Hand-over after the visit to a chain of solar installers.

They want a stacked home battery: identical modules standing on each other against a house wall, wired to a hybrid inverter that they already fit. Expect 10,000 full stacks a year.

**Use**
- Full stack: at least 18 kWh and 10 kW continuous. Owners buy it in steps of at most 6 kWh and may add a step years later. New and aged modules must work together.
- It stands in garages and outdoors under eaves, and gets hosed: IP66 for everything electrical inside the modules. Air is 0 to 40 °C, and they want the 10 kW at 40 °C too.
- It may back onto a bedroom, so it must run silently.

**Room and handling**
- At most 800 mm wide and 1,700 mm high, reaching no more than 220 mm from the wall. Walls are up to 10 mm out of true.
- Two people carry and stack it by hand: no single lift over 60 kg.
- They cannot see the seam while lowering. A module that comes down 8 mm too far forward or back must still find its place.
- The full stack must not tip over.

**Connections (given)**
- Inverter DC side: 320 to 480 V, normally 380 V discharging and 435 V charging.
- PV plug pairs on 10 mm² cable. Data by RJ45, with RS485 on pins 1 and 2 and CAN on pins 4 and 5. Cables leave at the top.

**Owner and service**
- The front shows the state of charge and no fixings.
- Anyone must be able to disconnect a module's battery from the inverter line by hand, without tools.
- One faulty module must be replaceable without scrapping the rest.

---

**What the brief comes down to**

Four modules of about 5 kWh suit the limits. Three would each need the full 6 kWh step and give exactly 18 kWh, with nothing left for ageing. I rate each module at 3 kW, which is 3,000 / 380 = 7.9 A on the bus and 31.6 A for the stack. At 52 kg a module, the lowest housing carries 3 × 52 × 9.81 = 1,530 N.

**Old and new cells on one high-voltage line**

1. *Each module has its own converter, and all work in parallel.* Four 51.2 V packs in series give only 205 V, and the weakest pack would limit the rest. A pack that reaches 320 V directly needs 100 small cells in every module, and packs of unequal charge would still drive current into each other. With a converter each, age and charge no longer have to match.

2. *Sixteen lithium iron phosphate cells of 3.2 V and 100 Ah* hold 5.12 kWh and weigh 16 × 1.98 = 31.7 kg. The pack gives 3,000 / 51.2 = 59 A.

3. *A transformer separates pack and bus.* Its turns are 3 to 23, so 380 V matches 380 × 3 / 23 = 49.6 V at the pack. Transistor bridges on both sides let power flow either way.

**Fitting the pack between wall and room**

4. *Two rows of eight cells, poles toward the wall.* One row of sixteen would be 817 mm long before its end plates, over the 800 mm limit. Two rows take 441 mm with end plates and leave about 105 mm at the left for management and converter. Aluminium end plates and polyester straps hold each row.

5. *The housing is the frame.* A 1.5 mm galvanised steel wrapper forms top, front and bottom in one sheet. End walls and a pack tray are welded in, and the tray also props the top. The left wall is weakest beside its heat sink window: 162.5 − 133 − 2 × 4.5 = 20.5 mm of sheet. Half the load gives 765 / (20.5 × 1.5) = 25 MPa there, even without the rear rim. Buckling remains to be tested.

6. *The lid faces the wall.* On the front it would show 18 screws. At the rear it is also out of the owner's reach. The price is that nobody can open a module where it stands.

**Silent cooling through a sealed wall**

7. *Fins stand through the left wall.* A fan would be heard, and one inside would need an air path through an IP66 housing. The die-cast A380 sink has 14 fins, 237 mm long and 34 mm proud: 14 × 2 × 0.237 × 0.034 = 0.226 m², or about 0.22 m² after their breaks. With 75 W and 7 W/m²K, both assumed, it rises about 49 K.

8. *Hot parts are clamped to the sink over soft pads.* A stainless comb spring presses the four bus transistors, so no earthed screw passes through a live tab.

9. *Sponge gaskets are squeezed from 2.4 to 1.5 mm* at lid and sink. Embossed seats or cast collars stop the screws at that height. A breather evens out pressure, and a relief valve in the lid lets out cell gas.

**Stacking 52 kg without seeing the seam**

10. *Tie plates guide each module down.* They are screwed to the lower module first. Their forks open to 24 mm for a 6 mm pin, so they catch it (24 − 6) / 2 = 9 mm forward or back, before the housings touch. Connectors that mate in the seam would need this accuracy at once, and openings in the sealed top and bottom.

11. *Every module is anchored.* The free stack would tip at atan(85 / 760) = 6.4°. Slotted brackets set a wall gap of 5 to 20 mm.

12. *Two steel handles take 260 N each*, on four M5 screws. They stay on under the end covers.

**Passing the bus from module to module**

13. *The bus runs through a junction on the right wall.* Copper links join the leads from below and above, and a tap feeds the module. At 380 V the 10 mm² leads carry 31.6 / 10 = 3.2 A/mm². Polyurethane fills the chambers, holds the leads and keeps an open data port from leading into the housing.

14. *A two-pole isolator with a 90° knob* sits between tap and converter. The junction itself stays live until every module and the inverter are off, so plugs are parted only then.

15. *Clip-on end covers* hide handles, plugs and brackets. The right one has an opening for the knob. Pulled off by hand, they would bare plugs that arc if parted under load, and fins at 40 + 49 = 89 °C, or more in the upper modules. So an M4 screw, sunk in each end face, holds the cover to the handle, and only a tool opens it. The slot to pull the left one by lies just below the fins. At 18 mm it would let a finger in, so it is 5 mm high and takes the bent end of the screw's key.

**Making 40,000 modules a year**

- Wrapper, end walls and tray: blanked in dies and folded on the brake. This needs flat blanks and straight bends. The welded housing is powder coated as one.
- Covers, junction, knob, carriers, terminal bases and bobbin: injection moulded, with draft.
- Heat sink: die cast, then skimmed on the ledge for the bus transistors and tapped on both sides.
- Cell links: aluminium, from a progressive die, left bare for laser welding.
- Gaskets, liners and pads: cut on steel-rule dies.
- Bought: cells, isolator, contactor, fuse, shunt, plugs, glands, button, breather, relief valve and fasteners.

**Order of assembly**

1. Clinch nuts and pins into the sheets, weld the housing and coat it.
2. Fit display, button, breather, isolator, the potted junction and the bus board.
3. Build the converter on its sink, pass the fins out through the left wall and screw it from outside.
4. Stack and strap the cells, add the management panel and weld on the links.
5. Lower the pack onto the tray, bolt it, fit the fuse, then connect the converter while the contactor is open.
6. Close the lid, test for leaks and insulation, and add the handles.
7. On site, fit the tie plates, lower the next module, screw and anchor it, then join earth, power and data. Covers go on last, each with its screw.

**Check against the brief**

| Target | Verdict |
|---|---|
| 18 kWh, steps up to 6 kWh | Met by cell rating: 20.48 kWh in steps of 5.12 |
| 10 kW | To be tested; rated 12 kW, but the converter has not been switched under load |
| 10 kW at 40 °C | Missed: lower modules warm the air, so I expect the upper ones to derate. Fins and left cover must reach farther out, within the 100 mm of width to spare; how far is to be worked out for a full stack, and so is the converter's way in, which already passes close to rear rim and tray |
| Air down to 0 °C | Not shown for charging: 10 kW puts 2,500 / 51.2 = 49 A into each pack, and cold lithium iron phosphate takes less. The model has no heater; the cell's data sheet must give the current allowed at 0 °C, and the converter must keep to it. If it is below 49 A, cells at 0 °C need a heater before they take 10 kW |
| Old and new together | To be tested; separate converters allow it |
| IP66 | To be tested; the end covers are not sealed, the housings behind them are |
| Silent | To be tested; no fan or motor, and the converter's 100 kHz is above hearing, but relays click at switching |
| 800 × 1,700 mm | Met: 700 × 1,520 |
| 220 mm from wall | Met: 192 at the widest gap, with the button |
| Wall 10 mm out | Met: 15 mm of adjustment |
| 60 kg lift | Met: 52 kg |
| Finds its place from 8 mm | Met: 9 mm |
| Must not tip | Anchored at every module; anchor strength to be tested on the site's wall |
| Inverter line and data | Plugs and pins as given; the cables leave at the top, through three slots in the right cap; voltage range to be tested |
| Charge shown, no fixings in front | Met: five lights, no screw |
| Disconnect by hand | Met: one knob a module |
| One module replaceable | Met, but those above it must come off first |

Weak spots I accept: the converter is reached only with the pack lifted out, and a damaged lead means changing the whole potted junction. Cell balancing and electronic cut-off are untried. I don't accept that for sale: an overcharged cell can catch fire, so the cut-off must first pass the overcharge and overheating tests of IEC 62619. Relay, driver and capacitor ratings and pin places must be checked against data sheets before boards are ordered.

The model that follows doesn't yet have the longer fins, and its cut-off is unproven. Both hold up its release: the cut-off for safety, the fins for your 10 kW at 40 °C.

design.py (build123d, millimetres) builds the pieces and their assembly, and ends with product, the parts list, where each made piece names the folder of its shop programs. Its other words: bodies: what moves as one, the first standing still; joins: how the copies of a body hold; joints: a tree, each at 0 in the pose drawn; order: each copy with the way it comes from, and how far; show: about six seconds of the product at work; stands: false if it is held, hung or bolted down; mounted: what a wall, door or bench holds; yearly: how many are made in a year; spec: the ratings, loads, sizes and flows of such a product; tools: tool points with their payload; harnesses: wires and cables with their ends, holds and runs, cut to length. Part 1 of 5:

FILE: design.py
"""Stacked home battery: four sealed 5 kWh modules, each with its own DC-DC converter, in parallel on one bus."""

import math

from build123d import *


# ---------------------------------------------------------------- sizes
# Heights are counted from a module's underside; "out" is the distance outward from an end wall.
MODULES = 4
WIDTH, DEPTH, HEIGHT = 700, 170, 380
FRONT, REAR, MID = -DEPTH / 2, DEPTH / 2, HEIGHT / 2
LEFT, RIGHT = -1, 1
BOTH = (-1, 1)
SIDES = {LEFT: "left", RIGHT: "right"}

# Fastenings, by thread size
PITCH = {3: 0.5, 4: 0.7, 5: 0.8, 6: 1, 8: 1.25}
CLEAR = {3: 3.4, 4: 4.5, 5: 5.5, 6: 6.6, 8: 8.4}
PAN_HEAD = {3: (5.6, 2.4), 4: (8, 3.1), 5: (9.5, 3.7)}  # ISO 7045: across, high
HEX_HEAD = {5: (8, 3.5), 8: (13, 5.3)}  # ISO 4017: flats, high
BLIND_NUT = {3: (4.2, 6.4, 8), 4: (5.4, 7.9, 8.5), 5: (6.4, 8.7, 11.5)}  # shank, flange, length
CLINCH_GRIP = 0.08  # shanks of blind nuts and pins over their holes
CLINCH_SHANK, STANDOFF_D = 8.7, 4.2

# Housing and lid
BOX_W, SHEET = 610, 1.5
END = BOX_W / 2
SPONGE_SHEET, RUBBER_SHEET, GASKET_T = 2.4, 2, 1.5  # gaskets as cut, and as squeezed
LID_T, LID_SEAT_D = 2, 8.6  # each screw clamps an embossed seat, which sets the squeeze
RIM_Y, RIM_W, RIM_LINE = REAR - 4.5, 20, 10  # the folded rim under the lid
LID_Y = RIM_Y + GASKET_T
LID_PITCH_X, LID_PITCH_Z = 110, 110
LID_LONG = [((k - 2.5) * LID_PITCH_X, z) for z in (RIM_LINE, HEIGHT - RIM_LINE) for k in range(6)]
LID_END_Z = [MID + k * LID_PITCH_Z for k in (-1, 0, 1)]
LID_SCREWS = LID_LONG + [(side * (END - RIM_LINE), z) for side in BOTH for z in LID_END_Z]
FILM = 0.5  # insulating liners
RELIEF_AT, RELIEF_WELL, RELIEF_SUNK = (238, 273), 56, 6  # a valve for the cells' vent gas, sunk in the lid: x, z
RELIEF_THREAD, RELIEF_HOLE, RELIEF_BORE, RELIEF_CORD = 32, 32.3, 26, 2  # gland hole M32
RELIEF_D, RELIEF_H, RELIEF_L, RELIEF_PORT, RELIEF_NUT = 44, 7, 8, (12, 3.5), (36, 4)

# Display and button
LENS_L, LENS_H, LENS_T = 230, 24, 1.8
LIGHT_PITCH, LIGHT_D = 20, 3.6
LIGHT_X = [k * LIGHT_PITCH for k in range(5)]
DISPLAY_X = LIGHT_X[2]
GUIDE_L, GUIDE_H, GUIDE_T = 92, 8, 2
DISPLAY_L, DISPLAY_H, DISPLAY_HOLES, DISPLAY_PLUGS, DISPLAY_OFF = 124, 26, 110, 84, 8
BOARD_T, BOARD_HOLE = 1.6, 3.2
BUTTON_X, BUTTON_HOLE, BUTTON_BARREL, BUTTON_HEAD, BUTTON_HEAD_H = 144, 19.2, 19, 22, 2
BUTTON_D, BUTTON_RING, BUTTON_TRAVEL, BUTTON_THREAD, BUTTON_DEEP = 14.5, 16.9, 2.5, 10, 18
BUTTON_CORD, BREATHER_CORD, GROOVE_DEEP, GROOVE_WIDE = 1, 1.5, 0.8, 1.25  # O-rings; their grooves, in cords

# End covers
COVER_W, COVER_R, COVER_T, COVER_DRAFT = (WIDTH - BOX_W) / 2, 15, 2.5, 0.6
SEAM = 0.5
SHUT_OFF = 3  # lean of the edges along which the halves of a mould shut
COVER_OFF = 60  # a cover is free after this travel
SLOT_W, SLOT_H, SLOT_PITCH, SLOT_COUNT, SLOT_Y = 3, 23, 7.1, 19, 6.5
ROW_PITCH, ROW_COUNT, FIELD_OFF = 29, 4, 105.5
VENT_ROWS = [MID + field * FIELD_OFF + (k - (ROW_COUNT - 1) / 2) * ROW_PITCH for field in BOTH for k in range(ROW_COUNT)]
FIN_ROWS = [MID + k * ROW_PITCH for k in (-1, 0, 1)]  # more slots on the left, over the fins
OPENING_D, OPENING_DEEP = 76, 4
RIB_T, RIB_H, RIB_Y, RIB_Z, COVER_BLEND = 1.4, 4, 74.5, [MID + j * z for j in BOTH for z in (45, FIELD_OFF)], 0.7  # inside a cover
NOTCH_Y, NOTCH_L, NOTCH_OUT = 22, 108, 31.5  # leads pass from module to module
CATCH_Z = [MID + k * 120 for k in (-1, 0, 1)]
CATCH_H, CATCH_OUT, CATCH_FOOT = 20, 16, 9
CATCH_WINDOW = (9, 6, 9.6)  # out, long, high
HOOK_W, HOOK_T, HOOK_TIP, BARB, BARB_W, BARB_ANGLE = 14, 2.4, 3.5, 1.5, 8, 50
HOOK_LEAD = 2  # a hook finds its catch from so far aside
HOOK_Y = RIM_Y - HOOK_LEAD
COVER_SCREW, COVER_SCREW_Y = 12, -57  # M4, into the handle: long, and its place
STEM_D, CUP_D, HEAD_WELL = 8, 13, 8.4  # the stem seats on the handle; the screw's head is sunk in the cover
SOCKET_D, SOCKET_BORE, SOCKET_TIP = 11.2, 8.3, 7
SLEEVE_D, SLEEVE_L = 8, 6  # rubber, in the socket: with the screw it holds the cover's front edge
SLEEVE_GRIP = 0.15  # the sleeve's bore under its pin
PULL_SLOT = (60, 5)  # to pull the left cover by, beside its pin: it takes the screw's key, but no finger

# Handles, ties, earth and wall brackets, under the covers
HANDLE_Y, HANDLE_Z, HANDLE_L, HANDLE_GRIP, HANDLE_H, HANDLE_OUT, HANDLE_T = -19, 358, 127, 97, 26, 35.5, 2.5
BRACKET_T, LIP_L, LIP_DEEP, KEY_NOTCH = 2, 84, 9, 12  # a power plug passes behind the lip
HANDLE_HOLES = [(i * 57.5, j * 7.5) for i in BOTH for j in BOTH]
GRIP_HOLE_Z, GRIP_HOLE_PITCH, COLLAR_H = 360, 24, 1.5
GRIP_TAPS = [i * x for x in (GRIP_HOLE_PITCH / 2, HANDLE_Y - COVER_SCREW_Y) for i in BOTH]  # M4, for the wall bracket and the cover's screw
PIN_D, PIN_OUT, FOOT_Z = 6, 15, 15.5
TIE_TOP, TIE_FOOT, PIN_AT = (HANDLE_Y, 367), (32, FOOT_Z), (HANDLE_Y, FOOT_Z)  # y, z
TIE_EDGE, TIE_TOE, TIE_PLAY = 8.5, 5.3, 0.2  # a toe stands over each foot of the handle
FORK_W, FORK_MOUTH, FORK_KNEE, FORK_L, FORK_FLARE = 30, 24, 27, 14, 20  # finds a module from 9 before or behind its place, and from 4.5 aside
WALL_NUTS = [(HANDLE_Y + y, HANDLE_Z + z) for y, z in HANDLE_HOLES] + [TIE_TOP, TIE_FOOT]
EARTH = {LEFT: [(69, 363), (19, 36)], RIGHT: [(69, 363)]}  # the low one takes the link from the module below, under the fins
EARTH_SEAT_D, EARTH_SEAT_T, EARTH_WASHER_T = 12.5, 1.5, 0.6  # a lug lies on the stainless flange of its boss, clear of the coat
WALL_GAP, WALL_GAP_MOST = 5, 20
ARM_H, ARM_TOP, ARM_KNEE = 18, 367, 18  # the arm drops from its knee, clear of the earth screws
ANCHOR_Z, ANCHOR_OUT, ANCHOR_SLOT, ANCHOR_FOOT = 328, 25, (9, 7), 22  # drill and socket pass under the handle and outside the leads
CAP_T, CAP_LEG, CAP_SLOTS, CAP_SLOT = 1.2, 7, 14, (21.5, 4.7)
COMB_L, COMB_W, COMB_GRIP, COMB_SLIT, EXIT_PLAY = 80, 28, 1, 2, 4  # the way out to the inverter, in the right cap

# Isolator, knob and breather
KNOB_Y, KNOB_TURN = -28, 90
KNOB_D, KNOB_FOOT, KNOB_HUB, KNOB_OUT, KNOB_WALL = 38, 2, 18.5, 36, 2.4
GRIP_L, GRIP_W, GRIP_NOSE = 45, 14, 6
KNOB_BOSS, KNOB_BOSS_FOOT, KNOB_FLOOR, KNOB_BORE = 10, 12, 3, 6  # inside the knob
SHAFT_D, SHAFT_FLATS, SHAFT_OUT, SHAFT_IN = 6, 4.5, 24, 20
BUSH_D, BUSH_FLATS, BUSH_OUT, BUSH_PLAY = 16, 14.6, 9, 0.3
SWITCH_W, SWITCH_L, SWITCH_DECKS = 46, 50, (-29, -43)  # two poles, one behind the other
BREATHER_AT, BREATHER_THREAD, BREATHER_HOLE, BREATHER_AF, BREATHER_H = (-55, 290), 12, 12.3, 17, 6  # gland hole M12

# Cable junction and plugs, under the right cover
JUNCTION_Y, JUNCTION_W, JUNCTION_H, JUNCTION_WALL, BUTTRESS = 34, 74, 50, 2.5, 0.6
JUNCTION_SHEET, JUNCTION_SEAL, JUNCTION_FLANGE = 1.8, 1.2, 4.5  # its gasket as cut and as squeezed; out
JUNCTION_SCREWS = [(i * 15.3, j * 19) for i in BOTH for j in BOTH]
CHAMBER_R, CHAMBER_EDGE = 1.3, 3  # a chamber's corners, inside and outside
JUNCTION_COLLAR = 5.8  # round each screw, as high as the squeezed gasket
LEAD_OFF, LEAD_OUT, LEAD_D, HUMP_W, HUMP_OUT = 28, 10.5, 8, 18, 20
DATA_OUT, DATA_D, TOWER_W, TOWER_OUT = 22.5, 5.5, 23, 33
GLAND_THREAD, GLAND_SPIGOT, GLAND_FROM, GLAND_TO, GLAND_D, GLAND_BAND = 16, 40, 26.5, 46.5, 19, 6
PORT_THREAD, PORT_SPIGOT, PORT_BORE, PORT_FROM, PORT_TO, PORT_AF, PORT_SKIRT = 20, 35, 14.6, 27, 71, 20, 10
GLAND_SEAL, GLAND_SQUEEZE, GLAND_SPARE = (13, 4), 0.7, 1  # the seal's room, across and long; the cap can draw on by the spare
PORT_SEAL, PORT_BARREL, PORT_GROOVE, PORT_SEAL_AT = (12, 1.5), (14.2, 10), (12.2, 2), 2  # a plug carries its O-ring in a groove of its barrel, and seals in the bore
BORE_LEAD = (0.4, 1.2)  # lead-in of each spigot: wide, long
PANEL_H, PANEL_RIM, PANEL_DEEP = 20, 4, 0.5  # sunk in the top of each chamber
POCKET_OFF, POCKET_H, POCKET_W = 19, 6, {HUMP_W: 10, TOWER_W: 7}  # and a small pocket at each of its ends
SPIGOTS = [(i * LEAD_OFF, LEAD_OUT, GLAND_THREAD, LEAD_D + 2, GLAND_SPIGOT) for i in BOTH] + [(0, DATA_OUT, PORT_THREAD, PORT_BORE, PORT_SPIGOT)]  # x, out, thread, bore, reach
CHAMBERS = [(-LEAD_OFF, HUMP_W, HUMP_OUT), (0, TOWER_W, TOWER_OUT), (LEAD_OFF, HUMP_W, HUMP_OUT)]  # x, wide, out
RJ45_W, RJ45_H, RJ45_DEEP, TWIN_W, TWIN_L = 11.7, 8, 13, 16, 43  # IEC 60603-7
WINDOW_POWER, WINDOW_DATA = (13, 34), (16, 20)  # in the wall under the junction
LINK_L, LINK_D, LINK_MOUTH = 34, 8, 6.5
LINK_BORE, LINK_SOCKET = (5.2, 12.5), (3.5, 6)  # holes for a lead and for the tap: across, deep
TAP_D, BRANCH_D, POTTING_OUT = 4.8, 4.2, 2.5  # the wires that leave the resin, and its level
PLUG_L, PLUG_NUT_D, PLUG_NUT_L, PLUG_BODY, PLUG_BARREL = 66, 25, 28, 18.8, 22.5  # PV plug pair
PLUS, MINUS = -1, 1  # the plus leads lie in front of the data ports
PLUG_OUT, PLUG_TAIL_Z, PLUG_Y = 13, 88, {PLUS: JUNCTION_Y - LEAD_OFF, MINUS: 55}  # the minus pair passes between handle and earth screw
PARK_AT = {PLUS: (-67, 276, 0), MINUS: (-12, 325, 90)}  # the top module's upper plugs are tied under its handle: y, z, turn from down to forward
PLUG_TIE_W, PLUG_TIE_T, PLUG_TIE_HEAD, PLUG_TIE_AT = 3.6, 1, (6, 4.5, 6), 40.5  # hanging plugs are tied to the wall
TIE_BRIDGE_L, TIE_BRIDGE_W, TIE_BRIDGE_T, TIE_BRIDGE_CROWN = 24, 8, 1.2, 7  # welded to the wall under each tie
TIE_BRIDGE_H = PLUG_OUT - PLUG_BODY / 2
PATCH_TIE_AT = (41, 36)  # the data patch is tied to the minus plug: y, z
EXITS = [(PLUG_Y[PLUS], LEAD_D), (JUNCTION_Y, DATA_D), (PLUG_Y[MINUS], LEAD_D)]  # y, cable

# Bus board with fuses, precharge, relay and waking supply, inside the right wall over the junction
BUS_BOARD_AT, BUS_BOARD_W, BUS_BOARD_H, BUS_BOARD_OFF = (12, 284), 104, 116, 10
BUS_BOARD_HOLES, BUS_BOARD_PADS = [(i * 45, j * 51) for i in BOTH for j in BOTH], [(40, -37), (40, -25)]  # screws; plus and minus lead from the isolator

# Cell pack: two rows of eight, poles toward the lid
CELL_L, CELL_T, CELL_H, POLE_PITCH, POLE_D, POLE_H = 160, 50, 116, 97, 16, 2.6
CELLS, PAD_T, PACK_X, TRAY_Y, ROW_OFF = 8, 1, 23, -60, 83
PAD_SHEET = 1.5  # the foam, before the row is pressed and strapped
CELL_PITCH = CELL_T + PAD_T
CELL_X = [(k - (CELLS - 1) / 2) * CELL_PITCH for k in range(CELLS)]
STACK_L, STACK_H = CELLS * CELL_PITCH + PAD_T, CELL_L + 2 * FILM
CELL_TOP = TRAY_Y + FILM + CELL_H
POLE_TOP = CELL_TOP + POLE_H
PLATE_T, PLATE_L, PLATE_R, PLATE_WALL, PLATE_BOLTS = 16, 104, 6, 2.5, 136
PLATE_VOIDS, PLATE_VOID_L = (19, 48.5), 27  # from its middle; long
PLATE_TAPS, PLATE_HOLE_DEEP, PLATE_TAP_DEEP = (-20, 12), 12, 10  # y; drilled; tapped
LIFT_HOLE_DEEP, LIFT_TAP_DEEP = 16, 12  # M6 in each end plate: a lifting frame holds both rows
PACK_L = STACK_L + 2 * PLATE_T
PACK_LEFT = PACK_X - PACK_L / 2
PACK_BOLTS = [(PACK_X + i * (STACK_L + PLATE_T) / 2, MID + row * ROW_OFF + j * PLATE_BOLTS / 2) for row in BOTH for i in BOTH for j in BOTH]
STRAP_W, STRAP_T, STRAP_Y = 19, 1, (-40, 30)
PACKER_L, PACKER_Y, PACKER_LEAD = 400, (-44, 44), 4  # hard foam under and over the rows; its lead-in faces the lid
PACKER_H = MID - ROW_OFF - STACK_H / 2 - STRAP_T - SHEET
SPACER_W, SPACER_T = 46, 2 * ROW_OFF - STACK_H  # between the rows
SHOULDER_W, SHOULDER_SQUEEZE = 12, 0.5  # the lid presses a strip on the outer shoulders of each row
TRAY_L, TRAY_FLANGE = 452, 16
TRAY_LEG, TRAY_DEEP_LEG = 12, 22  # left, where the management plate ties the two rows together, and right
TRAY_WINDOWS, TRAY_WINDOW_H = [(70, 210), (-115, 120)], 50  # x, long: the hand's way to the display and its lead
BEAD_L, BEAD_W, BEAD_R, BEAD_H = 100, 6, 2.5, 3  # the flat top of a stiffening bead
BEADS = [((k - 1.5) * 2 * CELL_PITCH, MID + j * 105) for k in range(4) for j in BOTH]
LANCE_L, LANCE_W, LANCE_H, LANCE_X, LANCE_Z = 18, 4, 3, (-45, -155), 153  # bridges for the ties of the display lead
TIE_SLOT, TIE_SLOT_AT = (5, 2.5), (-7.5, 105)  # one more tie, in the tray's left leg: long, wide; y, z
CARRIER_L, CARRIER_H, CARRIER_T, BARRIER_T, BARRIER_H, ROOT_R = 414, 156, 2.5, 1.6, 8, 0.6
POLE_WINDOW = 38  # no plastic lies under the welded end of a link
LINK_PEGS, SADDLE_L = 14, 24  # under a link's arch
BURST_DISC, VENT_W, VENT_H = (26, 16), 22, 28  # a cell's vent, and the windows over it
BRIDGE_X, BRIDGE_Y, BRIDGE_SPAN, BRIDGE_W, BRIDGE_H = [k * 100 for k in range(-2, 3)], -72, 6, 4, 6  # for cable ties
BAR_W, BAR_T, BAR_END, ARCH_H, ARCH_L, SIGHT_D, NECK_W = 30, 2, 12, 4, 12, 4, 22
SENSE_L, SENSE_H, SENSE_PEGS, CARRIER_PEG_D = 404, 56, 6 * CELL_PITCH, 3
SENSE_SLOT = 5.2  # the far peg may stand 1 off its place
TAB_W, TAB_L, TAB_T, TAB_OFF = 8, 17.5, 0.4, 30.8
POLE_GAP = 2 * ROW_OFF - POLE_PITCH  # between the inner poles of the two rows
HOOD_T, HOOD_PLAY, HOOD_REACH, HOOD_RELIEF, HOOD_SKIRT = 2.2, 0.4, 52, 0.6, (22, 10)  # over each terminal bar, up to the shield of its base; the skirt: long, deep
INNER_LINKS, OUTER_LINKS = (1, 3, 5), (0, 2, 4, 6)  # the first cell of each linked pair

# Management plate with fuse, shunt and contactor
BMS_T, BMS_GAP, BMS_Y, BMS_Z, EMBOSS_D = 2.5, 3, (-58, 31), (30, 354), 13
BMS_FACE = PACK_LEFT - BMS_GAP - BMS_T
BMS_BOARD_Y, BMS_BOARD_Z, BMS_BOARD_W, BMS_BOARD_H, BMS_OFF = -12, 148, 84, 216, 10
BMS_PLUG_Z = {"display": 60, "lower": 78, "shunt": 130, "link": 176, "upper": 193, "data": 209}  # along the board's rear edge
COIL_PLUG_Y = -10  # on its upper edge
BMS_HOLES = [(i * 36, j * 102) for i in BOTH for j in (-1, 0, 1)]
POWER_X, STUD_PITCH, SHELF_W, SHELF_L = -222, 50.8, 38, 74  # strip fuse 50.8, M8
BASE_L, BASE_W, BASE_T, BASE_H, POST_D, BASE_SCREWS, BASE_RIBS = 72, 28, 3, 20, 19, 18, 24.4
INSERT_AF, INSERT_L, INSERT_FLANGE, INSERT_GROOVE = 12, 12, (16, 2), (11, 2.5)  # flange and groove: across, high
SHIELD_T, SHIELD_H, SHIELD_OFF = 2.4, 40, 38  # a wall on each base, between the pack's two poles
BASE_OFF = ROW_OFF - POLE_PITCH / 2 + STUD_PITCH / 2
FUSE_D, FUSE_BODY, FUSE_CAP, FUSE_TAG, FUSE_L, FUSE_W, SHUNT_T = 20, 27, 6, 2, 69, 17, 3
SHELF_Y = {1: POLE_TOP - BASE_H, -1: POLE_TOP - SHUNT_T - BASE_H}  # fuse above, shunt below
CONTACTOR_Z, CONTACTOR_SIZE, CONTACTOR_POLES, POLE_BARRIER = 317, (38, 49, 44), 22, 5
CONTACTOR_EAR_Y, CONTACTOR_EARS, CONTACTOR_EAR_T = 21, 58, 5
FUSE_BAR_W = 20
FUSE_BAR_SPAN = CONTACTOR_Z - CONTACTOR_POLES / 2 - (MID + BASE_OFF + STUD_PITCH / 2)
CONICAL = {5: (11, 1.2), 8: (18, 2)}  # conical washers, pressed flat; captive, so that none can drop on the live pack
TERMINAL_SCREW, TERMINAL_BOLT = (5, 10), (8, 16)
CLIP_PITCH, CLIP_Y, CLIP_H, CLIP_BORE, WALL_CLIP = 130, 55, 7, 7.4, (20, 90)
LEAD_CLIP_AT, DISPLAY_LEAD_D = (-222, -30), 3.8
CLIP_X = [PACK_X + (k - 1.5) * CLIP_PITCH for k in range(4)]

# Heat sink; its own x runs rearward, y up, z into the housing
SINK_Y, SINK_W, SINK_H, SINK_T = -2, 159, 292, 5
SINK_FACE = -END + SHEET + GASKET_T
FIN_COUNT, FIN_PITCH, FIN_ROOT, FIN_L, FIN_MID, FIN_OUT, FIN_R, FIN_DRAFT = 14, 9.7, 3.8, 237, -10.5, 34, 6, 1.7
FIN_X = [(k - (FIN_COUNT - 1) / 2) * FIN_PITCH for k in range(FIN_COUNT)]
FIN_BOSSES, FIN_BOSS_D, FIN_BOSS_H, FIN_LUG = [(0, -6), (FIN_X[1], -17)], 7.5, 4, 9  # the fins are broken round two bosses; a lug joins the first two
SINK_WINDOW = (133, 241)
SINK_SIDE, SINK_END, FIN_BREAK = 73.5, 139, 12  # lines of screws; the outer fins are broken beside the middle ones
SINK_WAIST = {-1: (-46, 46), 1: (-46, 35)}  # the middle screws, front and rear
SINK_SCREWS = [(i * SINK_SIDE, y) for i in BOTH for y in (-SINK_END, *SINK_WAIST[i], SINK_END)] + [(0, j * SINK_END) for j in BOTH]
SINK_COLLAR = 6.6  # round each screw, as high as the squeezed gasket
SINK_SCREW, SEAL_WASHER_D, SEAL_WASHER_T, WIDE_WASHER_D, WIDE_WASHERS = (4, 10), 9.5, 1, 15, [(SINK_SIDE, -SINK_END), (0, -SINK_END)]
SCALLOP, CAST_DRAFT, CAST_R, BOSS_D, BOSS_H = (12, 14), 3.5, 1, 8.8, 13

# Converter, on the heat sink
CONVERTER_W, CONVERTER_H, CONVERTER_MID, CONVERTER_OFF = 134, 182, -55, 15
PACK_ROW, BUS_ROW = -11, -81  # y: the middle of the pack bridge, the holes of the bus transistors
CONVERTER_SCREWS = [(i * 59, y) for i in BOTH for y in (-124, -48, 29)] + [(0, PACK_ROW)]
TO247_W, TO247_L, TO247_T, TO247_HOLE, LEG_PITCH, LEG_REACH = 16, 21, 5, 6.2, 5.45, 19
LEDGE_W, LEDGE_L, LEDGE_H, THERMAL_T = 88, 27, 7, 0.3
LEDGE_OFF = TO247_L / 2 - TO247_HOLE
BRIDGE_PAD_L, BRIDGE_PAD_Y = 48, -79
TRANSISTOR_PITCH = 21
TRANSISTOR_X = [(k - 1.5) * TRANSISTOR_PITCH for k in range(4)]
LEAF_T, LEAF_R, LEAF_ROW, LEAF_BAR = 1, 4, -63, 10  # transistor spring: strip, bend radius, y of its screws, width of its bar
LEAF_ROOT, LEAF_TIP, LEAF_TAPER = 12, 6, 10  # a finger narrows from root to tip over this length
LEAF_TOE, LEAF_DROP, LEAF_FREE = 6, 0.5, 8  # its end as it sits, and the degrees that it is bent further
LEAF_SCREWS, LEAF_SEAT = [(i * TRANSISTOR_PITCH, LEAF_ROW) for i in BOTH], LEDGE_H + THERMAL_T + TO247_T + LEAF_DROP
PLINTH_W, PLINTH_L, PLINTH_H, PLINTH_PAD_SHEET = 37, 26, 13.8, 1.5  # the pack bridge lies on the board, and is cooled through vias and a soft pad
SINK_CORE_W, LEDGE_CORE_OFF = 5, 10
SINK_CORES = [(PACK_ROW, 18, 8, (-4, -3, -2, 2, 3, 4)), (PACK_ROW, 18, 2, BOTH), (BUS_ROW - LEDGE_CORE_OFF, 12, 2.5, range(-4, 5))]  # y, long, deep, gaps between the fins from the middle
HIGH_CAP, CAN_BEAD, SNAP_PIN = (25, 35, 10), 3.5, (0.8, 1.5, 4)  # snap-in can: across, high, pitch
HIGH_CAPS, FILM_CAP_AT = [(-22 + 27 * k, -126) for k in range(2)], (-44.5, -128)
TERMINAL_W, TERMINAL_H, TERMINAL_PITCH = 12, 16, 3.8
TERMINAL_PINS = [(i * TERMINAL_PITCH, j * TERMINAL_PITCH) for i in (-1, 0, 1) for j in (-1, 0, 1) if i or j]
LOW_TERMINALS = [((CONVERTER_W - TERMINAL_W) / 2, y) for y in (12, -26)]  # plus, minus
BUS_BLOCK_AT, BUS_BLOCK, BUS_PITCH, BUS_ENTRY = (34, -126), (20, 14, 18), 10.2, 3
TRAFO_AT, CHOKE_AT = (-30, 88), (36, 88)
HEAVY_PADS, LITZ_PADS, LINK_PLUG_AT = [(TRAFO_AT[0] + i * 9, 30) for i in BOTH], [(44, -106), (44, -113)], (48, -42)
LEAD_HOLE = {"driver": 7, "leg": 1.5, "can": 2, "terminal": 1.8, "block": 1.5, "heavy": 6.8, "litz": 2.5, "wire": 3.6}
CORE_W, CORE_L, CORE_LEG, CORE_WINDOW, CORE_DEEP = 59.8, 31, 21.65, 44.7, 22.1  # ETD core 59
BOBBIN_BORE, BOBBIN_WALL, BOBBIN_D, BOBBIN_L, FLANGE_T = 22.4, 1.2, 43.2, 43.7, 1.4  # ETD bobbin 59
STRAND_D, WRAP_T, OUTER_TAPE = 0.1, 0.4, 0.2
LITZ_TURNS, LITZ_LAYERS, LITZ_STRANDS, LITZ_SIDE, LITZ_CORNER = 23, 2, 300, 2.3, 0.7  # bus winding: square litz, over its triple insulation
HEAVY_TURNS, HEAVY_IN_HAND, HEAVY_STRANDS, HEAVY_LITZ = 3, 2, 1200, (4.5, 3.8)  # pack winding: rectangular litz, wide and high
LITZ_W, LITZ_BUILD = (math.ceil(LITZ_TURNS / LITZ_LAYERS) + 1) * LITZ_SIDE, LITZ_LAYERS * LITZ_SIDE  # a layer takes the room of one turn more
HEAVY_W, HEAVY_BUILD = (HEAVY_TURNS + 1) * HEAVY_IN_HAND * HEAVY_LITZ[0], HEAVY_LITZ[1] + OUTER_TAPE
TRAVERSE = BOBBIN_L - 2 * FLANGE_T
MARGIN = (TRAVERSE - LITZ_W) / 2
LITZ_BORE = BOBBIN_BORE + 2 * BOBBIN_WALL
WRAP_BORE = LITZ_BORE + 2 * LITZ_BUILD
HEAVY_BORE = WRAP_BORE + 2 * WRAP_T  # the pack winding lies outside, where its heavy ends can leave
LEAD_NOTCH = 10  # in the flanges, for the ends of the litz
GAP_PAD_SHEET, GAP_PAD = 3.5, 2.5  # soft pads keep transformer and choke pressed: as cut, and as squeezed
PEDESTAL_H, PEDESTAL_L, PEDESTAL_W, CRADLE_H = 16, 69, 6.5, 6
YOKE_OFF = (CORE_L + CORE_DEEP) / 2
TRAFO_AXIS = PEDESTAL_H + GAP_PAD + CORE_LEG / 2
CLAMP_W, CLAMP_WINDOW, CLAMP_HOLES, CLAMP_FOOT = 60, 46, 84, 6
CHOKE_OD, CHOKE_ID, CHOKE_H, CHOKE_BUILD, CHOKE_TURNS = 40, 24, 20, 3.2, 24
DISC_D, DISC_T = 38, 2
CHOKE_MID = SINK_T + GAP_PAD + CHOKE_H / 2 + CHOKE_BUILD
CHOKE_TOP = CHOKE_MID + CHOKE_H / 2 + CHOKE_BUILD
CHOKE_GAP = 3  # between the first and the last turn, where the leads leave
SINK_TAPS = [  # blind tapped holes: places, thread, z of the mouth, z of the floor
    (SINK_SCREWS, 4, -GASKET_T, 9.5),
    (CONVERTER_SCREWS, 3, CONVERTER_OFF, CONVERTER_OFF - 8.5),
    (LEAF_SCREWS, 3, LEAF_SEAT, LEAF_SEAT - 9.5),
    ([(TRAFO_AT[0], TRAFO_AT[1] + j * CLAMP_HOLES / 2) for j in BOTH], 4, CONVERTER_OFF, CONVERTER_OFF - 9),
    ([CHOKE_AT], 4, CHOKE_TOP, CHOKE_TOP - 10.5),
]
TAP_SPARE = 2  # pitches of drilled hole under a blind thread

UP = (Align.CENTER, Align.CENTER, Align.MIN)
DOWN = (Align.CENTER, Align.CENTER, Align.MAX)


# ---------------------------------------------------------------- shared features
def folded(points, t, plane=Plane.XY, radius=None):
    """The section of a sheet t thick along its middle line, bent at an inside radius of t unless another is given."""
    line, radius = [Vector(*p) for p in points], radius or t
    ways = [(b - a).normalized() for a, b in zip(line, line[1:])]
    lefts = [Vector(-w.Y, w.X) for w in ways]
    mitres = [lefts[0], *((a + b) / (1 + a.dot(b)) for a, b in zip(lefts, lefts[1:])), lefts[-1]]
    turns = [a.cross(b).Z for a, b in zip(ways, ways[1:])]
    skins = {side: [p + m * (side * t / 2) for p, m in zip(line, mitres)] for side in BOTH}
    with BuildSketch(plane) as section:
        Polygon(*skins[-1], *reversed(skins[1]), align=None)
        for side, skin in skins.items():
            for corner, turn in zip(skin[1:], turns):
                fillet(section.vertices().sort_by_distance(corner)[0], radius if side * turn > 0 else radius + t)
    return section.sketch


def lean(high, angle=SHUT_OFF):
    """How far a drafted face strays over its height."""
    return high * math.tan(math.radians(angle))


def block(x, y, z):
    """A box between two values on each axis."""
    low, high = (Vector(*(pick(span) for span in (x, y, z))) for pick in (min, max))
    return Solid.make_box(*(high - low), Plane(low))


def flat(length, width, t, r, holes=()):
    """A flat blank on z = 0 with round corners and holes (x, y, d)."""
    with BuildPart() as blank:
        with BuildSketch():
            RectangleRounded(length, width, r)
            for x, y, d in holes:
                with Locations((x, y)):
                    Circle(d / 2, mode=Mode.SUBTRACT)
        extrude(amount=t)
    return blank.part


def inside_corners(piece):
    """The edges at which two faces meet in a notch."""
    normals = {}
    for face in piece.faces():
        for edge in face.edges():
            normals.setdefault(edge, []).append(face.normal_at(edge @ 0.5))
    return ShapeList(edge for edge, own in normals.items() if own[0].get_angle(own[-1]) > 30 and piece.is_inside(edge @ 0.5 + (own[0] - own[-1]) / 50))


def ring(outside, bore, length, align=UP):
    with BuildPart() as tube:
        Cylinder(outside / 2, length, align=align)
        Cylinder(bore / 2, length, align=align, mode=Mode.SUBTRACT)
    return tube.part


def o_ring(bore, cord):
    with BuildPart() as seal:
        Torus((bore + cord) / 2, cord / 2)
    return seal.part


def o_ring_groove(bore, cord):
    """The room of a face seal under a head: squeezed by a fifth, and filled to four fifths."""
    return ring(bore + 2 * GROOVE_WIDE * cord, bore, GROOVE_DEEP * cord)


def hex_nut(flats, bore, high):
    with BuildPart() as nut:
        with BuildSketch():
            RegularPolygon(flats / 2, 6, major_radius=False)
            Circle(bore / 2, mode=Mode.SUBTRACT)
        extrude(amount=high)
    return nut.part


def fluted(d, length):
    """A cap nut's body with twelve finger flutes."""
    with BuildPart() as cap:
        Cylinder(d / 2, length, align=UP)
        chamfer(cap.edges().filter_by(GeomType.CIRCLE), 1)
        with PolarLocations(d / 2, 12, 15):
            Box(1.4, d / 9, length, align=UP, mode=Mode.SUBTRACT)
    return cap.part


# ---------------------------------------------------------------- housing
def make_wrapper():
    """Top, front and bottom in one sheet, with the long rims for the lid."""
    h = SHEET / 2
    section = folded([(RIM_Y - h, RIM_W), (RIM_Y - h, h), (FRONT + h, h), (FRONT + h, HEIGHT - h), (RIM_Y - h, HEIGHT - h), (RIM_Y - h, HEIGHT - RIM_W)], SHEET, Plane.YZ)
    with BuildPart() as wrapper:
        extrude(section, amount=END, both=True)
        with BuildSketch(Plane.XZ.offset(-FRONT)):
            with Locations(*[(x, MID) for x in LIGHT_X]):
                Circle(LIGHT_D / 2 + 0.2)
            with Locations(*[(DISPLAY_X + i * DISPLAY_HOLES / 2, MID) for i in BOTH]):
                Circle(STANDOFF_D / 2)
            with Locations((BUTTON_X, MID)):
                Circle(BUTTON_HOLE / 2)
        extrude(amount=-SHEET, mode=Mode.SUBTRACT)
        with BuildSketch(Plane.XZ.offset(-RIM_Y)):
            with Locations(*LID_LONG):
                Circle(BLIND_NUT[4][0] / 2)
        extrude(amount=SHEET, mode=Mode.SUBTRACT)
    return wrapper.part


def end_wall(side):
    """An end wall, outer face on x = 0, with its rim. The bend's ends are sheared, not notched, so that the corners close."""
    h, bend = SHEET / 2, RIM_Y - 2.5 * SHEET
    rim = folded([(-side * h, bend), (-side * h, RIM_Y - h), (-side * RIM_W, RIM_Y - h)], SHEET, Plane.XY.offset(MID))
    with BuildPart() as wall:
        with BuildSketch(Plane.YZ):
            with Locations(((FRONT + RIM_Y) / 2, MID)):
                RectangleRounded(RIM_Y - FRONT - 2 * SHEET, HEIGHT - 2 * SHEET, SHEET)
            with Locations((bend, MID)):
                Rectangle(RIM_W, HEIGHT - 2 * RIM_W, align=(Align.MIN, Align.CENTER), mode=Mode.SUBTRACT)
            with Locations(*WALL_NUTS, *EARTH[side]):
                Circle(BLIND_NUT[5][0] / 2, mode=Mode.SUBTRACT)
            with Locations(PIN_AT):
                Circle(PIN_D / 2, mode=Mode.SUBTRACT)
        extrude(amount=-side * SHEET)
        extrude(rim, amount=MID - RIM_W, both=True)
        with BuildSketch(Plane.XZ.offset(-RIM_Y)):
            with Locations(*[(-side * RIM_LINE, z) for z in LID_END_Z]):
                Circle(BLIND_NUT[4][0] / 2)
        extrude(amount=SHEET, mode=Mode.SUBTRACT)
    return wall.part


def make_left_wall():
    with BuildPart() as wall:
        add(end_wall(LEFT))
        with BuildSketch(Plane.YZ):
            with Locations((SINK_Y, MID + FIN_MID)):
                RectangleRounded(*SINK_WINDOW, 2)
            with Locations(*[(SINK_Y + x, MID + y) for x, y in SINK_SCREWS]):
                Circle(CLEAR[4] / 2)
        extrude(amount=SHEET, mode=Mode.SUBTRACT)
    return wall.part


def make_right_wall():
    with BuildPart() as wall:
        add(end_wall(RIGHT))
        with BuildSketch(Plane.YZ):
            with Locations((KNOB_Y, MID)):  # two flats keep the isolator from turning
                Circle((BUSH_D + BUSH_PLAY) / 2)
                Rectangle(2 * BUSH_D, BUSH_FLATS + BUSH_PLAY, mode=Mode.INTERSECT)
            with Locations(BREATHER_AT):
                Circle(BREATHER_HOLE / 2)
            with Locations((JUNCTION_Y, MID)):
                RectangleRounded(*WINDOW_DATA, 3)
                with GridLocations(2 * LEAD_OFF, 0, 2, 1):
                    RectangleRounded(*WINDOW_POWER, 3)
                with Locations(*JUNCTION_SCREWS):
                    Circle(BLIND_NUT[3][0] / 2)
            with Locations(BUS_BOARD_AT):
                with Locations(*BUS_BOARD_HOLES):
                    Circle(STANDOFF_D / 2)
        extrude(amount=-SHEET, mode=Mode.SUBTRACT)
    return wall.part


def make_pack_tray():
    """Carries the cells and props the top of the housing; display wires run in front of it."""
    h = SHEET / 2
    edge = TRAY_L / 2 - 3 * SHEET
    upright = folded([(TRAY_FLANGE - SHEET, SHEET + h), (-h, SHEET + h), (-h, HEIGHT - SHEET - h), (TRAY_FLANGE - SHEET, HEIGHT - SHEET - h)], SHEET, Plane.YZ)
    across = folded([(h - TRAY_L / 2, -TRAY_LEG), (h - TRAY_L / 2, -h), (TRAY_L / 2 - h, -h), (TRAY_L / 2 - h, -TRAY_DEEP_LEG)], SHEET, Plane.XY.offset(MID))
    with BuildPart() as tray:
        extrude(upright, amount=edge, both=True)
        fillet(tray.edges().filter_by(Axis.Z).group_by(Axis.Y)[-1], 3)
        extrude(across, amount=MID - TRAY_LEG, both=True)
        fillet(tray.edges().filter_by(Axis.X).group_by(Axis.Y)[0], 3)
        with BuildSketch(Plane.XZ):
            for x, long in TRAY_WINDOWS:
                with Locations((x - PACK_X, MID)):
                    RectangleRounded(long, TRAY_WINDOW_H, 8)
            with Locations(*[(x - PACK_X, z) for x, z in PACK_BOLTS]):
                Circle(CLINCH_SHANK / 2)
        extrude(amount=SHEET, mode=Mode.SUBTRACT)
        with BuildSketch(Plane.YZ.offset(-TRAY_L / 2)):
            with Locations(TIE_SLOT_AT):
                SlotOverall(*TIE_SLOT, rotation=90)
        extrude(amount=SHEET, mode=Mode.SUBTRACT)
        for skin, mode in ((SHEET, Mode.ADD), (0, Mode.SUBTRACT)):  # beads and tie bridges, pressed toward the front
            with BuildSketch(Plane.XZ.offset(skin)):
                with Locations(*BEADS):
                    RectangleRounded(BEAD_W + 2 * BEAD_H, BEAD_L + 2 * BEAD_H, BEAD_R + BEAD_H)
            extrude(amount=BEAD_H, taper=45, mode=mode)
            with BuildSketch(Plane.XY.offset(LANCE_Z)):
                with Locations(*[(x - PACK_X, -skin - LANCE_H / 2) for x in LANCE_X]):
                    Trapezoid(LANCE_L, LANCE_H, 45, rotation=180)
            extrude(amount=LANCE_W / 2, both=True, mode=mode)
    return tray.part


def make_cover_catch():
    """A rail with raked ends, on three feet on the end wall; the cover's barbs drop into its windows."""
    h, root, reach = SHEET / 2, 3 * SHEET, CATCH_Z[-1] - MID + CATCH_H / 2
    feet = [folded([(h, -CATCH_FOOT), (h, h), (2 * root, h)], SHEET, Plane.XY.offset(z - MID)) for z in CATCH_Z]
    with BuildPart() as catch:
        with BuildSketch(Plane.XZ) as rail:
            Polygon((root, root - reach - CATCH_OUT), (CATCH_OUT, -reach), (CATCH_OUT, reach), (root, reach + CATCH_OUT - root), align=None)
            fillet(rail.vertices(), 1)
        extrude(amount=-SHEET)
        for foot in feet:
            extrude(foot, amount=CATCH_H / 2, both=True)
        fillet(catch.edges().filter_by(Axis.X).group_by(Axis.Y)[0], 2)
        with BuildSketch(Plane.XZ):
            with Locations(*[(CATCH_WINDOW[0], z - MID) for z in CATCH_Z]):
                RectangleRounded(*CATCH_WINDOW[1:], SHEET / 2)
        extrude(amount=-SHEET, mode=Mode.SUBTRACT)
    return catch.part


def make_lid():
    with BuildPart() as lid:
        add(flat(BOX_W - 2 * SEAM, HEIGHT - 2 * SEAM, LID_T, 3))
        with Locations(*[(x, MID - z) for x, z in LID_SCREWS]):
            for skin, mode in ((0, Mode.ADD), (LID_T, Mode.SUBTRACT)):
                with Locations((0, 0, skin)):
                    Cone(LID_SEAT_D / 2, LID_SEAT_D / 2 + GASKET_T, GASKET_T, align=DOWN, mode=mode)
            Hole(CLEAR[4] / 2)
        with Locations((RELIEF_AT[0], MID - RELIEF_AT[1])):
            for skin, mode in ((0, Mode.ADD), (LID_T, Mode.SUBTRACT)):
                with Locations((0, 0, skin)):
                    Cone(RELIEF_WELL / 2, RELIEF_WELL / 2 + RELIEF_SUNK, RELIEF_SUNK, align=DOWN, mode=mode)
            Hole(RELIEF_HOLE / 2)
    return lid.part


def make_lid_gasket():
    with BuildPart() as gasket:
        add(flat(BOX_W - 2 * SHEET, HEIGHT - 2 * SHEET, SPONGE_SHEET, 3, [(x, MID - z, LID_SEAT_D + 1.5 * GASKET_T) for x, z in LID_SCREWS]))
        with BuildSketch():
            RectangleRounded(BOX_W - 2 * RIM_W, HEIGHT - 2 * RIM_W, 3)
        extrude(amount=SPONGE_SHEET, mode=Mode.SUBTRACT)
    return gasket.part

def make_lid_liner():
    return flat(BOX_W - 2 * RIM_W - 4, HEIGHT - 2 * RIM_W - 4, FILM, 5, [(RELIEF_AT[0], MID - RELIEF_AT[1], RELIEF_WELL + 2 * (RELIEF_SUNK + LID_T))])


def make_relief_valve():
    """A sprung poppet under a fixed cap, whose six ports turn the gas sideways."""
    groove, seat = o_ring_groove(RELIEF_THREAD, RELIEF_CORD), RELIEF_H - RELIEF_PORT[1] - 1
    with BuildPart() as valve:
        Cylinder(RELIEF_D / 2, RELIEF_H, align=UP)
        chamfer(valve.edges().sort_by(Axis.Z)[-1], 0.5)
        add(groove, mode=Mode.SUBTRACT)
        Cylinder(RELIEF_THREAD / 2, RELIEF_L, align=DOWN)
        Cylinder(RELIEF_BORE / 2, RELIEF_L, align=DOWN, mode=Mode.SUBTRACT)  # the bore ends at the poppet
        with Locations((0, 0, seat)):
            with PolarLocations(RELIEF_D / 2, 6):
                Box(RELIEF_D - RELIEF_THREAD, *RELIEF_PORT, align=UP, mode=Mode.SUBTRACT)
    return valve.part


def make_relief_seal():
    return o_ring(RELIEF_THREAD, RELIEF_CORD)


def make_relief_nut():
    return hex_nut(RELIEF_NUT[0], RELIEF_THREAD, RELIEF_NUT[1])


# ---------------------------------------------------------------- end covers
def cover_body(inset, past):
    """The cover's drafted outside, or with an inset the room in it, which runs past the rear edge."""
    with BuildPart() as body:
        with BuildSketch(Plane.YZ.offset(SEAM)):
            with Locations((FRONT + inset, MID)):
                Rectangle(DEPTH + past, HEIGHT - 2 * (SEAM + inset), align=(Align.MIN, Align.CENTER))
        extrude(amount=COVER_W - SEAM - inset, taper=COVER_DRAFT)
        fillet(body.faces().sort_by(Axis.X)[-1].edges().sort_by(Axis.Y)[0], COVER_R - inset)
        if inset:
            fillet([e for e in body.edges() if abs(e.center().Z - MID) > FIELD_OFF and e.center().X > COVER_T and e.center().Y < RIB_Y], COVER_BLEND)
    return body.part


def cover_notches():
    """The room of the notches in a cover's top and bottom; they open toward the housing."""
    with BuildPart() as room:
        with BuildSketch(Plane(origin=(NOTCH_OUT / 2, NOTCH_Y, MID), x_dir=(0, -1, 0), z_dir=(0, 0, 1))) as notch:
            Trapezoid(NOTCH_L + 2 * lean(NOTCH_OUT), NOTCH_OUT, 90 - SHUT_OFF)
            fillet(notch.vertices().group_by(Axis.Y)[-1], 3)
        extrude(amount=MID + COVER_T, both=True)
    return room.part


def cover_ribs(lining):
    """Four ribs between the rows of slots, run out into the front corner, and one along the open rear edge."""
    wall = cover_body(COVER_T / 2, COVER_T)
    with BuildPart() as ribs:
        with BuildSketch(lining):
            with Locations(*[(z, (FRONT + RIB_Y) / 2) for z in RIB_Z]):
                Rectangle(RIB_T, RIB_Y - FRONT)
        extrude(amount=RIB_H, taper=1)
        with BuildSketch(lining):
            with Locations((MID, RIB_Y)):
                Rectangle(HEIGHT, RIB_T)
        extrude(amount=RIB_H, taper=1)
        add(wall, mode=Mode.INTERSECT)
    return ribs.part


def end_cover():
    """A right-hand cover without its slots; the end wall is x = 0."""
    inner = COVER_W - COVER_T
    lining = Plane(origin=(inner, 0, 0), x_dir=(0, 0, 1), z_dir=(-1, 0, 0))  # sketched as z, y
    hold, ribs = CATCH_WINDOW[0] + CATCH_WINDOW[1] / 2, cover_ribs(lining)
    ramp = lambda y: (hold - 0.05 - y / math.tan(math.radians(BARB_ANGLE)), RIM_Y + y)
    tip, crest = (HOOK_TIP, HOOK_Y), (hold - 2, RIM_Y + BARB)
    with BuildPart() as cover:
        add(cover_body(0, 0))
        add(cover_body(COVER_T, COVER_T), mode=Mode.SUBTRACT)
        add(cover_notches(), mode=Mode.SUBTRACT)
        add(ribs)
        with BuildSketch(lining):  # hooks
            with Locations(*[(z, HOOK_Y) for z in CATCH_Z]):
                Rectangle(HOOK_W, HOOK_T)
        extrude(amount=inner - HOOK_TIP, taper=COVER_DRAFT)
        with BuildSketch(*[Plane.XY.offset(z) for z in CATCH_Z]):  # barbs, with a steep ramp to pull off
            Polygon(tip, ramp(-HOOK_LEAD), ramp(BARB), (HOOK_TIP, crest[1]), align=None)
        extrude(amount=BARB_W / 2, both=True)
        with BuildSketch(*[Plane.XY.offset(z) for z in CATCH_Z]):  # one flat lead-in over hook and barb
            Polygon(tip, crest, (HOOK_TIP, crest[1]), align=None)
        extrude(amount=HOOK_W / 2, both=True, mode=Mode.SUBTRACT)
        with Locations(lining.location * Pos(GRIP_HOLE_Z, COVER_SCREW_Y)):  # a stem that seats on the handle, and a well for the screw's head
            Cone(CUP_D / 2, CUP_D / 2 - 0.05, COVER_T, align=UP)
            Cone(STEM_D / 2, STEM_D / 2 - 0.08, inner - HANDLE_OUT, align=UP)
            Cone(CLEAR[4] / 2, CLEAR[4] / 2 + 0.08, inner - HANDLE_OUT, align=UP, mode=Mode.SUBTRACT)
            Cone(HEAD_WELL / 2 + 0.05, HEAD_WELL / 2, COVER_T, align=DOWN, mode=Mode.SUBTRACT)
        with Locations(lining.location * Pos(FOOT_Z, HANDLE_Y)):  # socket for the housing's pin
            Cone(SOCKET_D / 2, SOCKET_D / 2 - 0.35, inner - SOCKET_TIP, align=UP)
            Cone(SOCKET_BORE / 2 - 0.35, SOCKET_BORE / 2, inner - SOCKET_TIP, align=UP, mode=Mode.SUBTRACT)
    return cover.part


def vent_slots(side, rows):
    """The rooms of the slots, in rows at the given heights."""
    columns = [SLOT_Y + (k - (SLOT_COUNT - 1) / 2) * SLOT_PITCH for k in range(SLOT_COUNT)]
    wall = (side * (COVER_W - COVER_T - 1), side * (COVER_W + 1))
    return [block(wall, (y - SLOT_W / 2, y + SLOT_W / 2), (z - SLOT_H / 2, z + SLOT_H / 2)) for y in columns for z in rows]


def make_right_cover():
    with BuildPart() as cover:
        add(end_cover())
        with Locations(Plane.YZ.offset(COVER_W).location * Pos(KNOB_Y, MID)):  # collared opening for the knob
            Cone(OPENING_D / 2 + 1.4, OPENING_D / 2 + 1.6, OPENING_DEEP, align=DOWN)
            Cone(OPENING_D / 2 - 0.1, OPENING_D / 2, OPENING_DEEP, align=DOWN, mode=Mode.SUBTRACT)
        add(vent_slots(RIGHT, VENT_ROWS), mode=Mode.SUBTRACT)
    return cover.part


def make_left_cover():
    with BuildPart() as cover:
        mirror(end_cover(), Plane.YZ)
        add(vent_slots(LEFT, VENT_ROWS + FIN_ROWS), mode=Mode.SUBTRACT)
        with BuildSketch(Plane.YZ.offset(-COVER_W)):
            with Locations((NOTCH_Y, FOOT_Z)):
                SlotOverall(*PULL_SLOT)
        extrude(amount=COVER_T, mode=Mode.SUBTRACT)
    return cover.part


def make_pin_sleeve():
    with BuildPart() as bush:
        add(ring(SLEEVE_D, PIN_D - SLEEVE_GRIP, SLEEVE_L))
        chamfer(bush.edges().filter_by(GeomType.CIRCLE), 0.5)
    return bush.part


def top_cap():
    """A right-hand cap without its slots. It closes the cover's notch on the top module, and is held by the spare tie screw."""
    h, top = CAP_T / 2, HEIGHT - SEAM
    section = folded([(h, top - CAP_LEG), (h, top - h), (NOTCH_OUT - SEAM, top - h)], CAP_T, Plane.XZ.offset(-NOTCH_Y))
    with BuildPart() as cap:
        extrude(section, amount=NOTCH_L / 2 - SEAM, both=True)
        fillet(cap.edges().filter_by(Axis.Z).group_by(Axis.X)[-1], 3)
        with BuildSketch(Plane.YZ):
            with Locations(TIE_TOP):
                RectangleRounded(2 * TIE_EDGE, 2 * TIE_EDGE, 2)
                Circle(CLEAR[5] / 2, mode=Mode.SUBTRACT)
        extrude(amount=CAP_T)
    return cap.part


def make_right_top_cap():
    """For the inverter, the two upper leads and the data cable are laid into three open slots, which the cover then closes."""
    plain = top_cap()
    with BuildPart() as cap:
        add(plain)
        with BuildSketch(Plane.XY.offset(HEIGHT - SEAM)):
            for y, cable in EXITS:
                with Locations((NOTCH_OUT, y)):
                    SlotCenterToCenter(2 * (NOTCH_OUT - PLUG_OUT), cable + EXIT_PLAY)
        extrude(amount=-CAP_T, mode=Mode.SUBTRACT)
    return cap.part


def make_cable_comb():
    """Rubber under the right cap's slots: it grips the cables and keeps them off the steel."""
    edge = NOTCH_OUT - SEAM
    with BuildPart() as comb:
        with BuildSketch():
            with Locations((edge - COMB_W / 2, sum(PLUG_Y.values()) / 2)):
                RectangleRounded(COMB_W, COMB_L, 3)
            for y, cable in EXITS:
                with Locations((PLUG_OUT, y)):
                    Circle((cable - COMB_GRIP) / 2, mode=Mode.SUBTRACT)
                    Rectangle(edge, COMB_SLIT, align=(Align.MIN, Align.CENTER), mode=Mode.SUBTRACT)
        extrude(amount=RUBBER_SHEET)
    return comb.part


def make_left_top_cap():
    right_hand = top_cap()
    with BuildPart() as cap:
        mirror(right_hand, Plane.YZ)
        with BuildSketch(Plane.XY.offset(HEIGHT - SEAM)):
            with Locations((-NOTCH_OUT / 2 - 1, NOTCH_Y)):
                with GridLocations(0, SLOT_PITCH, 1, CAP_SLOTS):
                    SlotOverall(*CAP_SLOT)
        extrude(amount=-CAP_T, mode=Mode.SUBTRACT)
    return cap.part


# ---------------------------------------------------------------- handles and brackets
def make_handle():
    """A strap with two feet on z = 0 and a turned-in lip for the fingers. It fits either end."""
    h, leg = HANDLE_T / 2, (HANDLE_GRIP - HANDLE_T) / 2
    strap = folded([(-HANDLE_L / 2, h), (-leg, h), (-leg, HANDLE_OUT - h), (leg, HANDLE_OUT - h), (leg, h), (HANDLE_L / 2, h)], HANDLE_T, Plane.XZ)
    under = -HANDLE_H / 2 - 2 * HANDLE_T  # the lip's bend lies clear of the strap
    lip = folded([(0, HANDLE_OUT - h), (under, HANDLE_OUT - h), (under, HANDLE_OUT - LIP_DEEP)], HANDLE_T, Plane.YZ)
    with BuildPart() as handle:
        extrude(strap, amount=HANDLE_H / 2, both=True)
        fillet([e for e in handle.edges().filter_by(Axis.Z) if abs(e.center().X) > HANDLE_L / 2 - h], 3)
        extrude(lip, amount=LIP_L / 2, both=True)
        with Locations(*[(x, GRIP_HOLE_Z - HANDLE_Z, HANDLE_OUT) for x in GRIP_TAPS]):  # drawn collars
            Cylinder((4 + HANDLE_T) / 2, HANDLE_T + COLLAR_H, align=DOWN)
        with BuildSketch():
            with Locations(*HANDLE_HOLES):
                Circle(CLEAR[5] / 2)
            with Locations(*[(x, GRIP_HOLE_Z - HANDLE_Z) for x in GRIP_TAPS]):
                Circle(4 / 2)  # tapped M4
            with Locations((0, TIE_TOP[1] - HANDLE_Z + KEY_NOTCH / 2)):  # in line with the tie screw
                SlotOverall(2 * KEY_NOTCH, KEY_NOTCH, rotation=90)
        extrude(amount=HANDLE_OUT, mode=Mode.SUBTRACT)
    return handle.part


def make_right_wall_bracket():
    """An arm from the handle to the wall, against tipping; its slots set the wall gap, its foot takes an M6 anchor."""
    h, wall, travel = BRACKET_T / 2, REAR + WALL_GAP, WALL_GAP_MOST - WALL_GAP
    start, last = HANDLE_Y - GRIP_HOLE_PITCH / 2 - travel - 3 * BRACKET_T, wall - 3 * BRACKET_T
    foot = folded([(HANDLE_OUT + h, wall - ARM_H), (HANDLE_OUT + h, wall - h), (HANDLE_OUT + BRACKET_T - ANCHOR_FOOT, wall - h)], BRACKET_T, Plane.XY.offset(ANCHOR_Z))
    drop = ARM_TOP - ANCHOR_Z - ARM_H / 2
    edge = lambda knee, z: [(start, z), (knee, z), (knee + drop, z - drop), (last, z - drop)]
    with BuildPart() as bracket:
        with BuildSketch(Plane.YZ.offset(HANDLE_OUT)) as arm:
            Polygon(*edge(ARM_KNEE - ARM_H / 2, ARM_TOP - ARM_H), *reversed(edge(ARM_KNEE, ARM_TOP)), align=None)
            fillet([v for v in arm.vertices() if v.X < last - h], 4)
            with Locations(*[(HANDLE_Y + (i * GRIP_HOLE_PITCH - travel) / 2, GRIP_HOLE_Z) for i in BOTH]):
                SlotCenterToCenter(travel, CLEAR[4], mode=Mode.SUBTRACT)
        extrude(amount=BRACKET_T)
        extrude(foot, amount=ARM_H / 2, both=True)
        fillet(bracket.edges().filter_by(Axis.Y).group_by(Axis.X)[0], 4)
        with BuildSketch(Plane.XZ.offset(-wall)):
            with Locations((ANCHOR_OUT, ANCHOR_Z)):
                SlotOverall(*ANCHOR_SLOT)
        extrude(amount=BRACKET_T, mode=Mode.SUBTRACT)
    return bracket.part


def make_left_wall_bracket():
    right_hand = make_right_wall_bracket()
    with BuildPart() as bracket:
        mirror(right_hand, Plane.YZ)
    return bracket.part
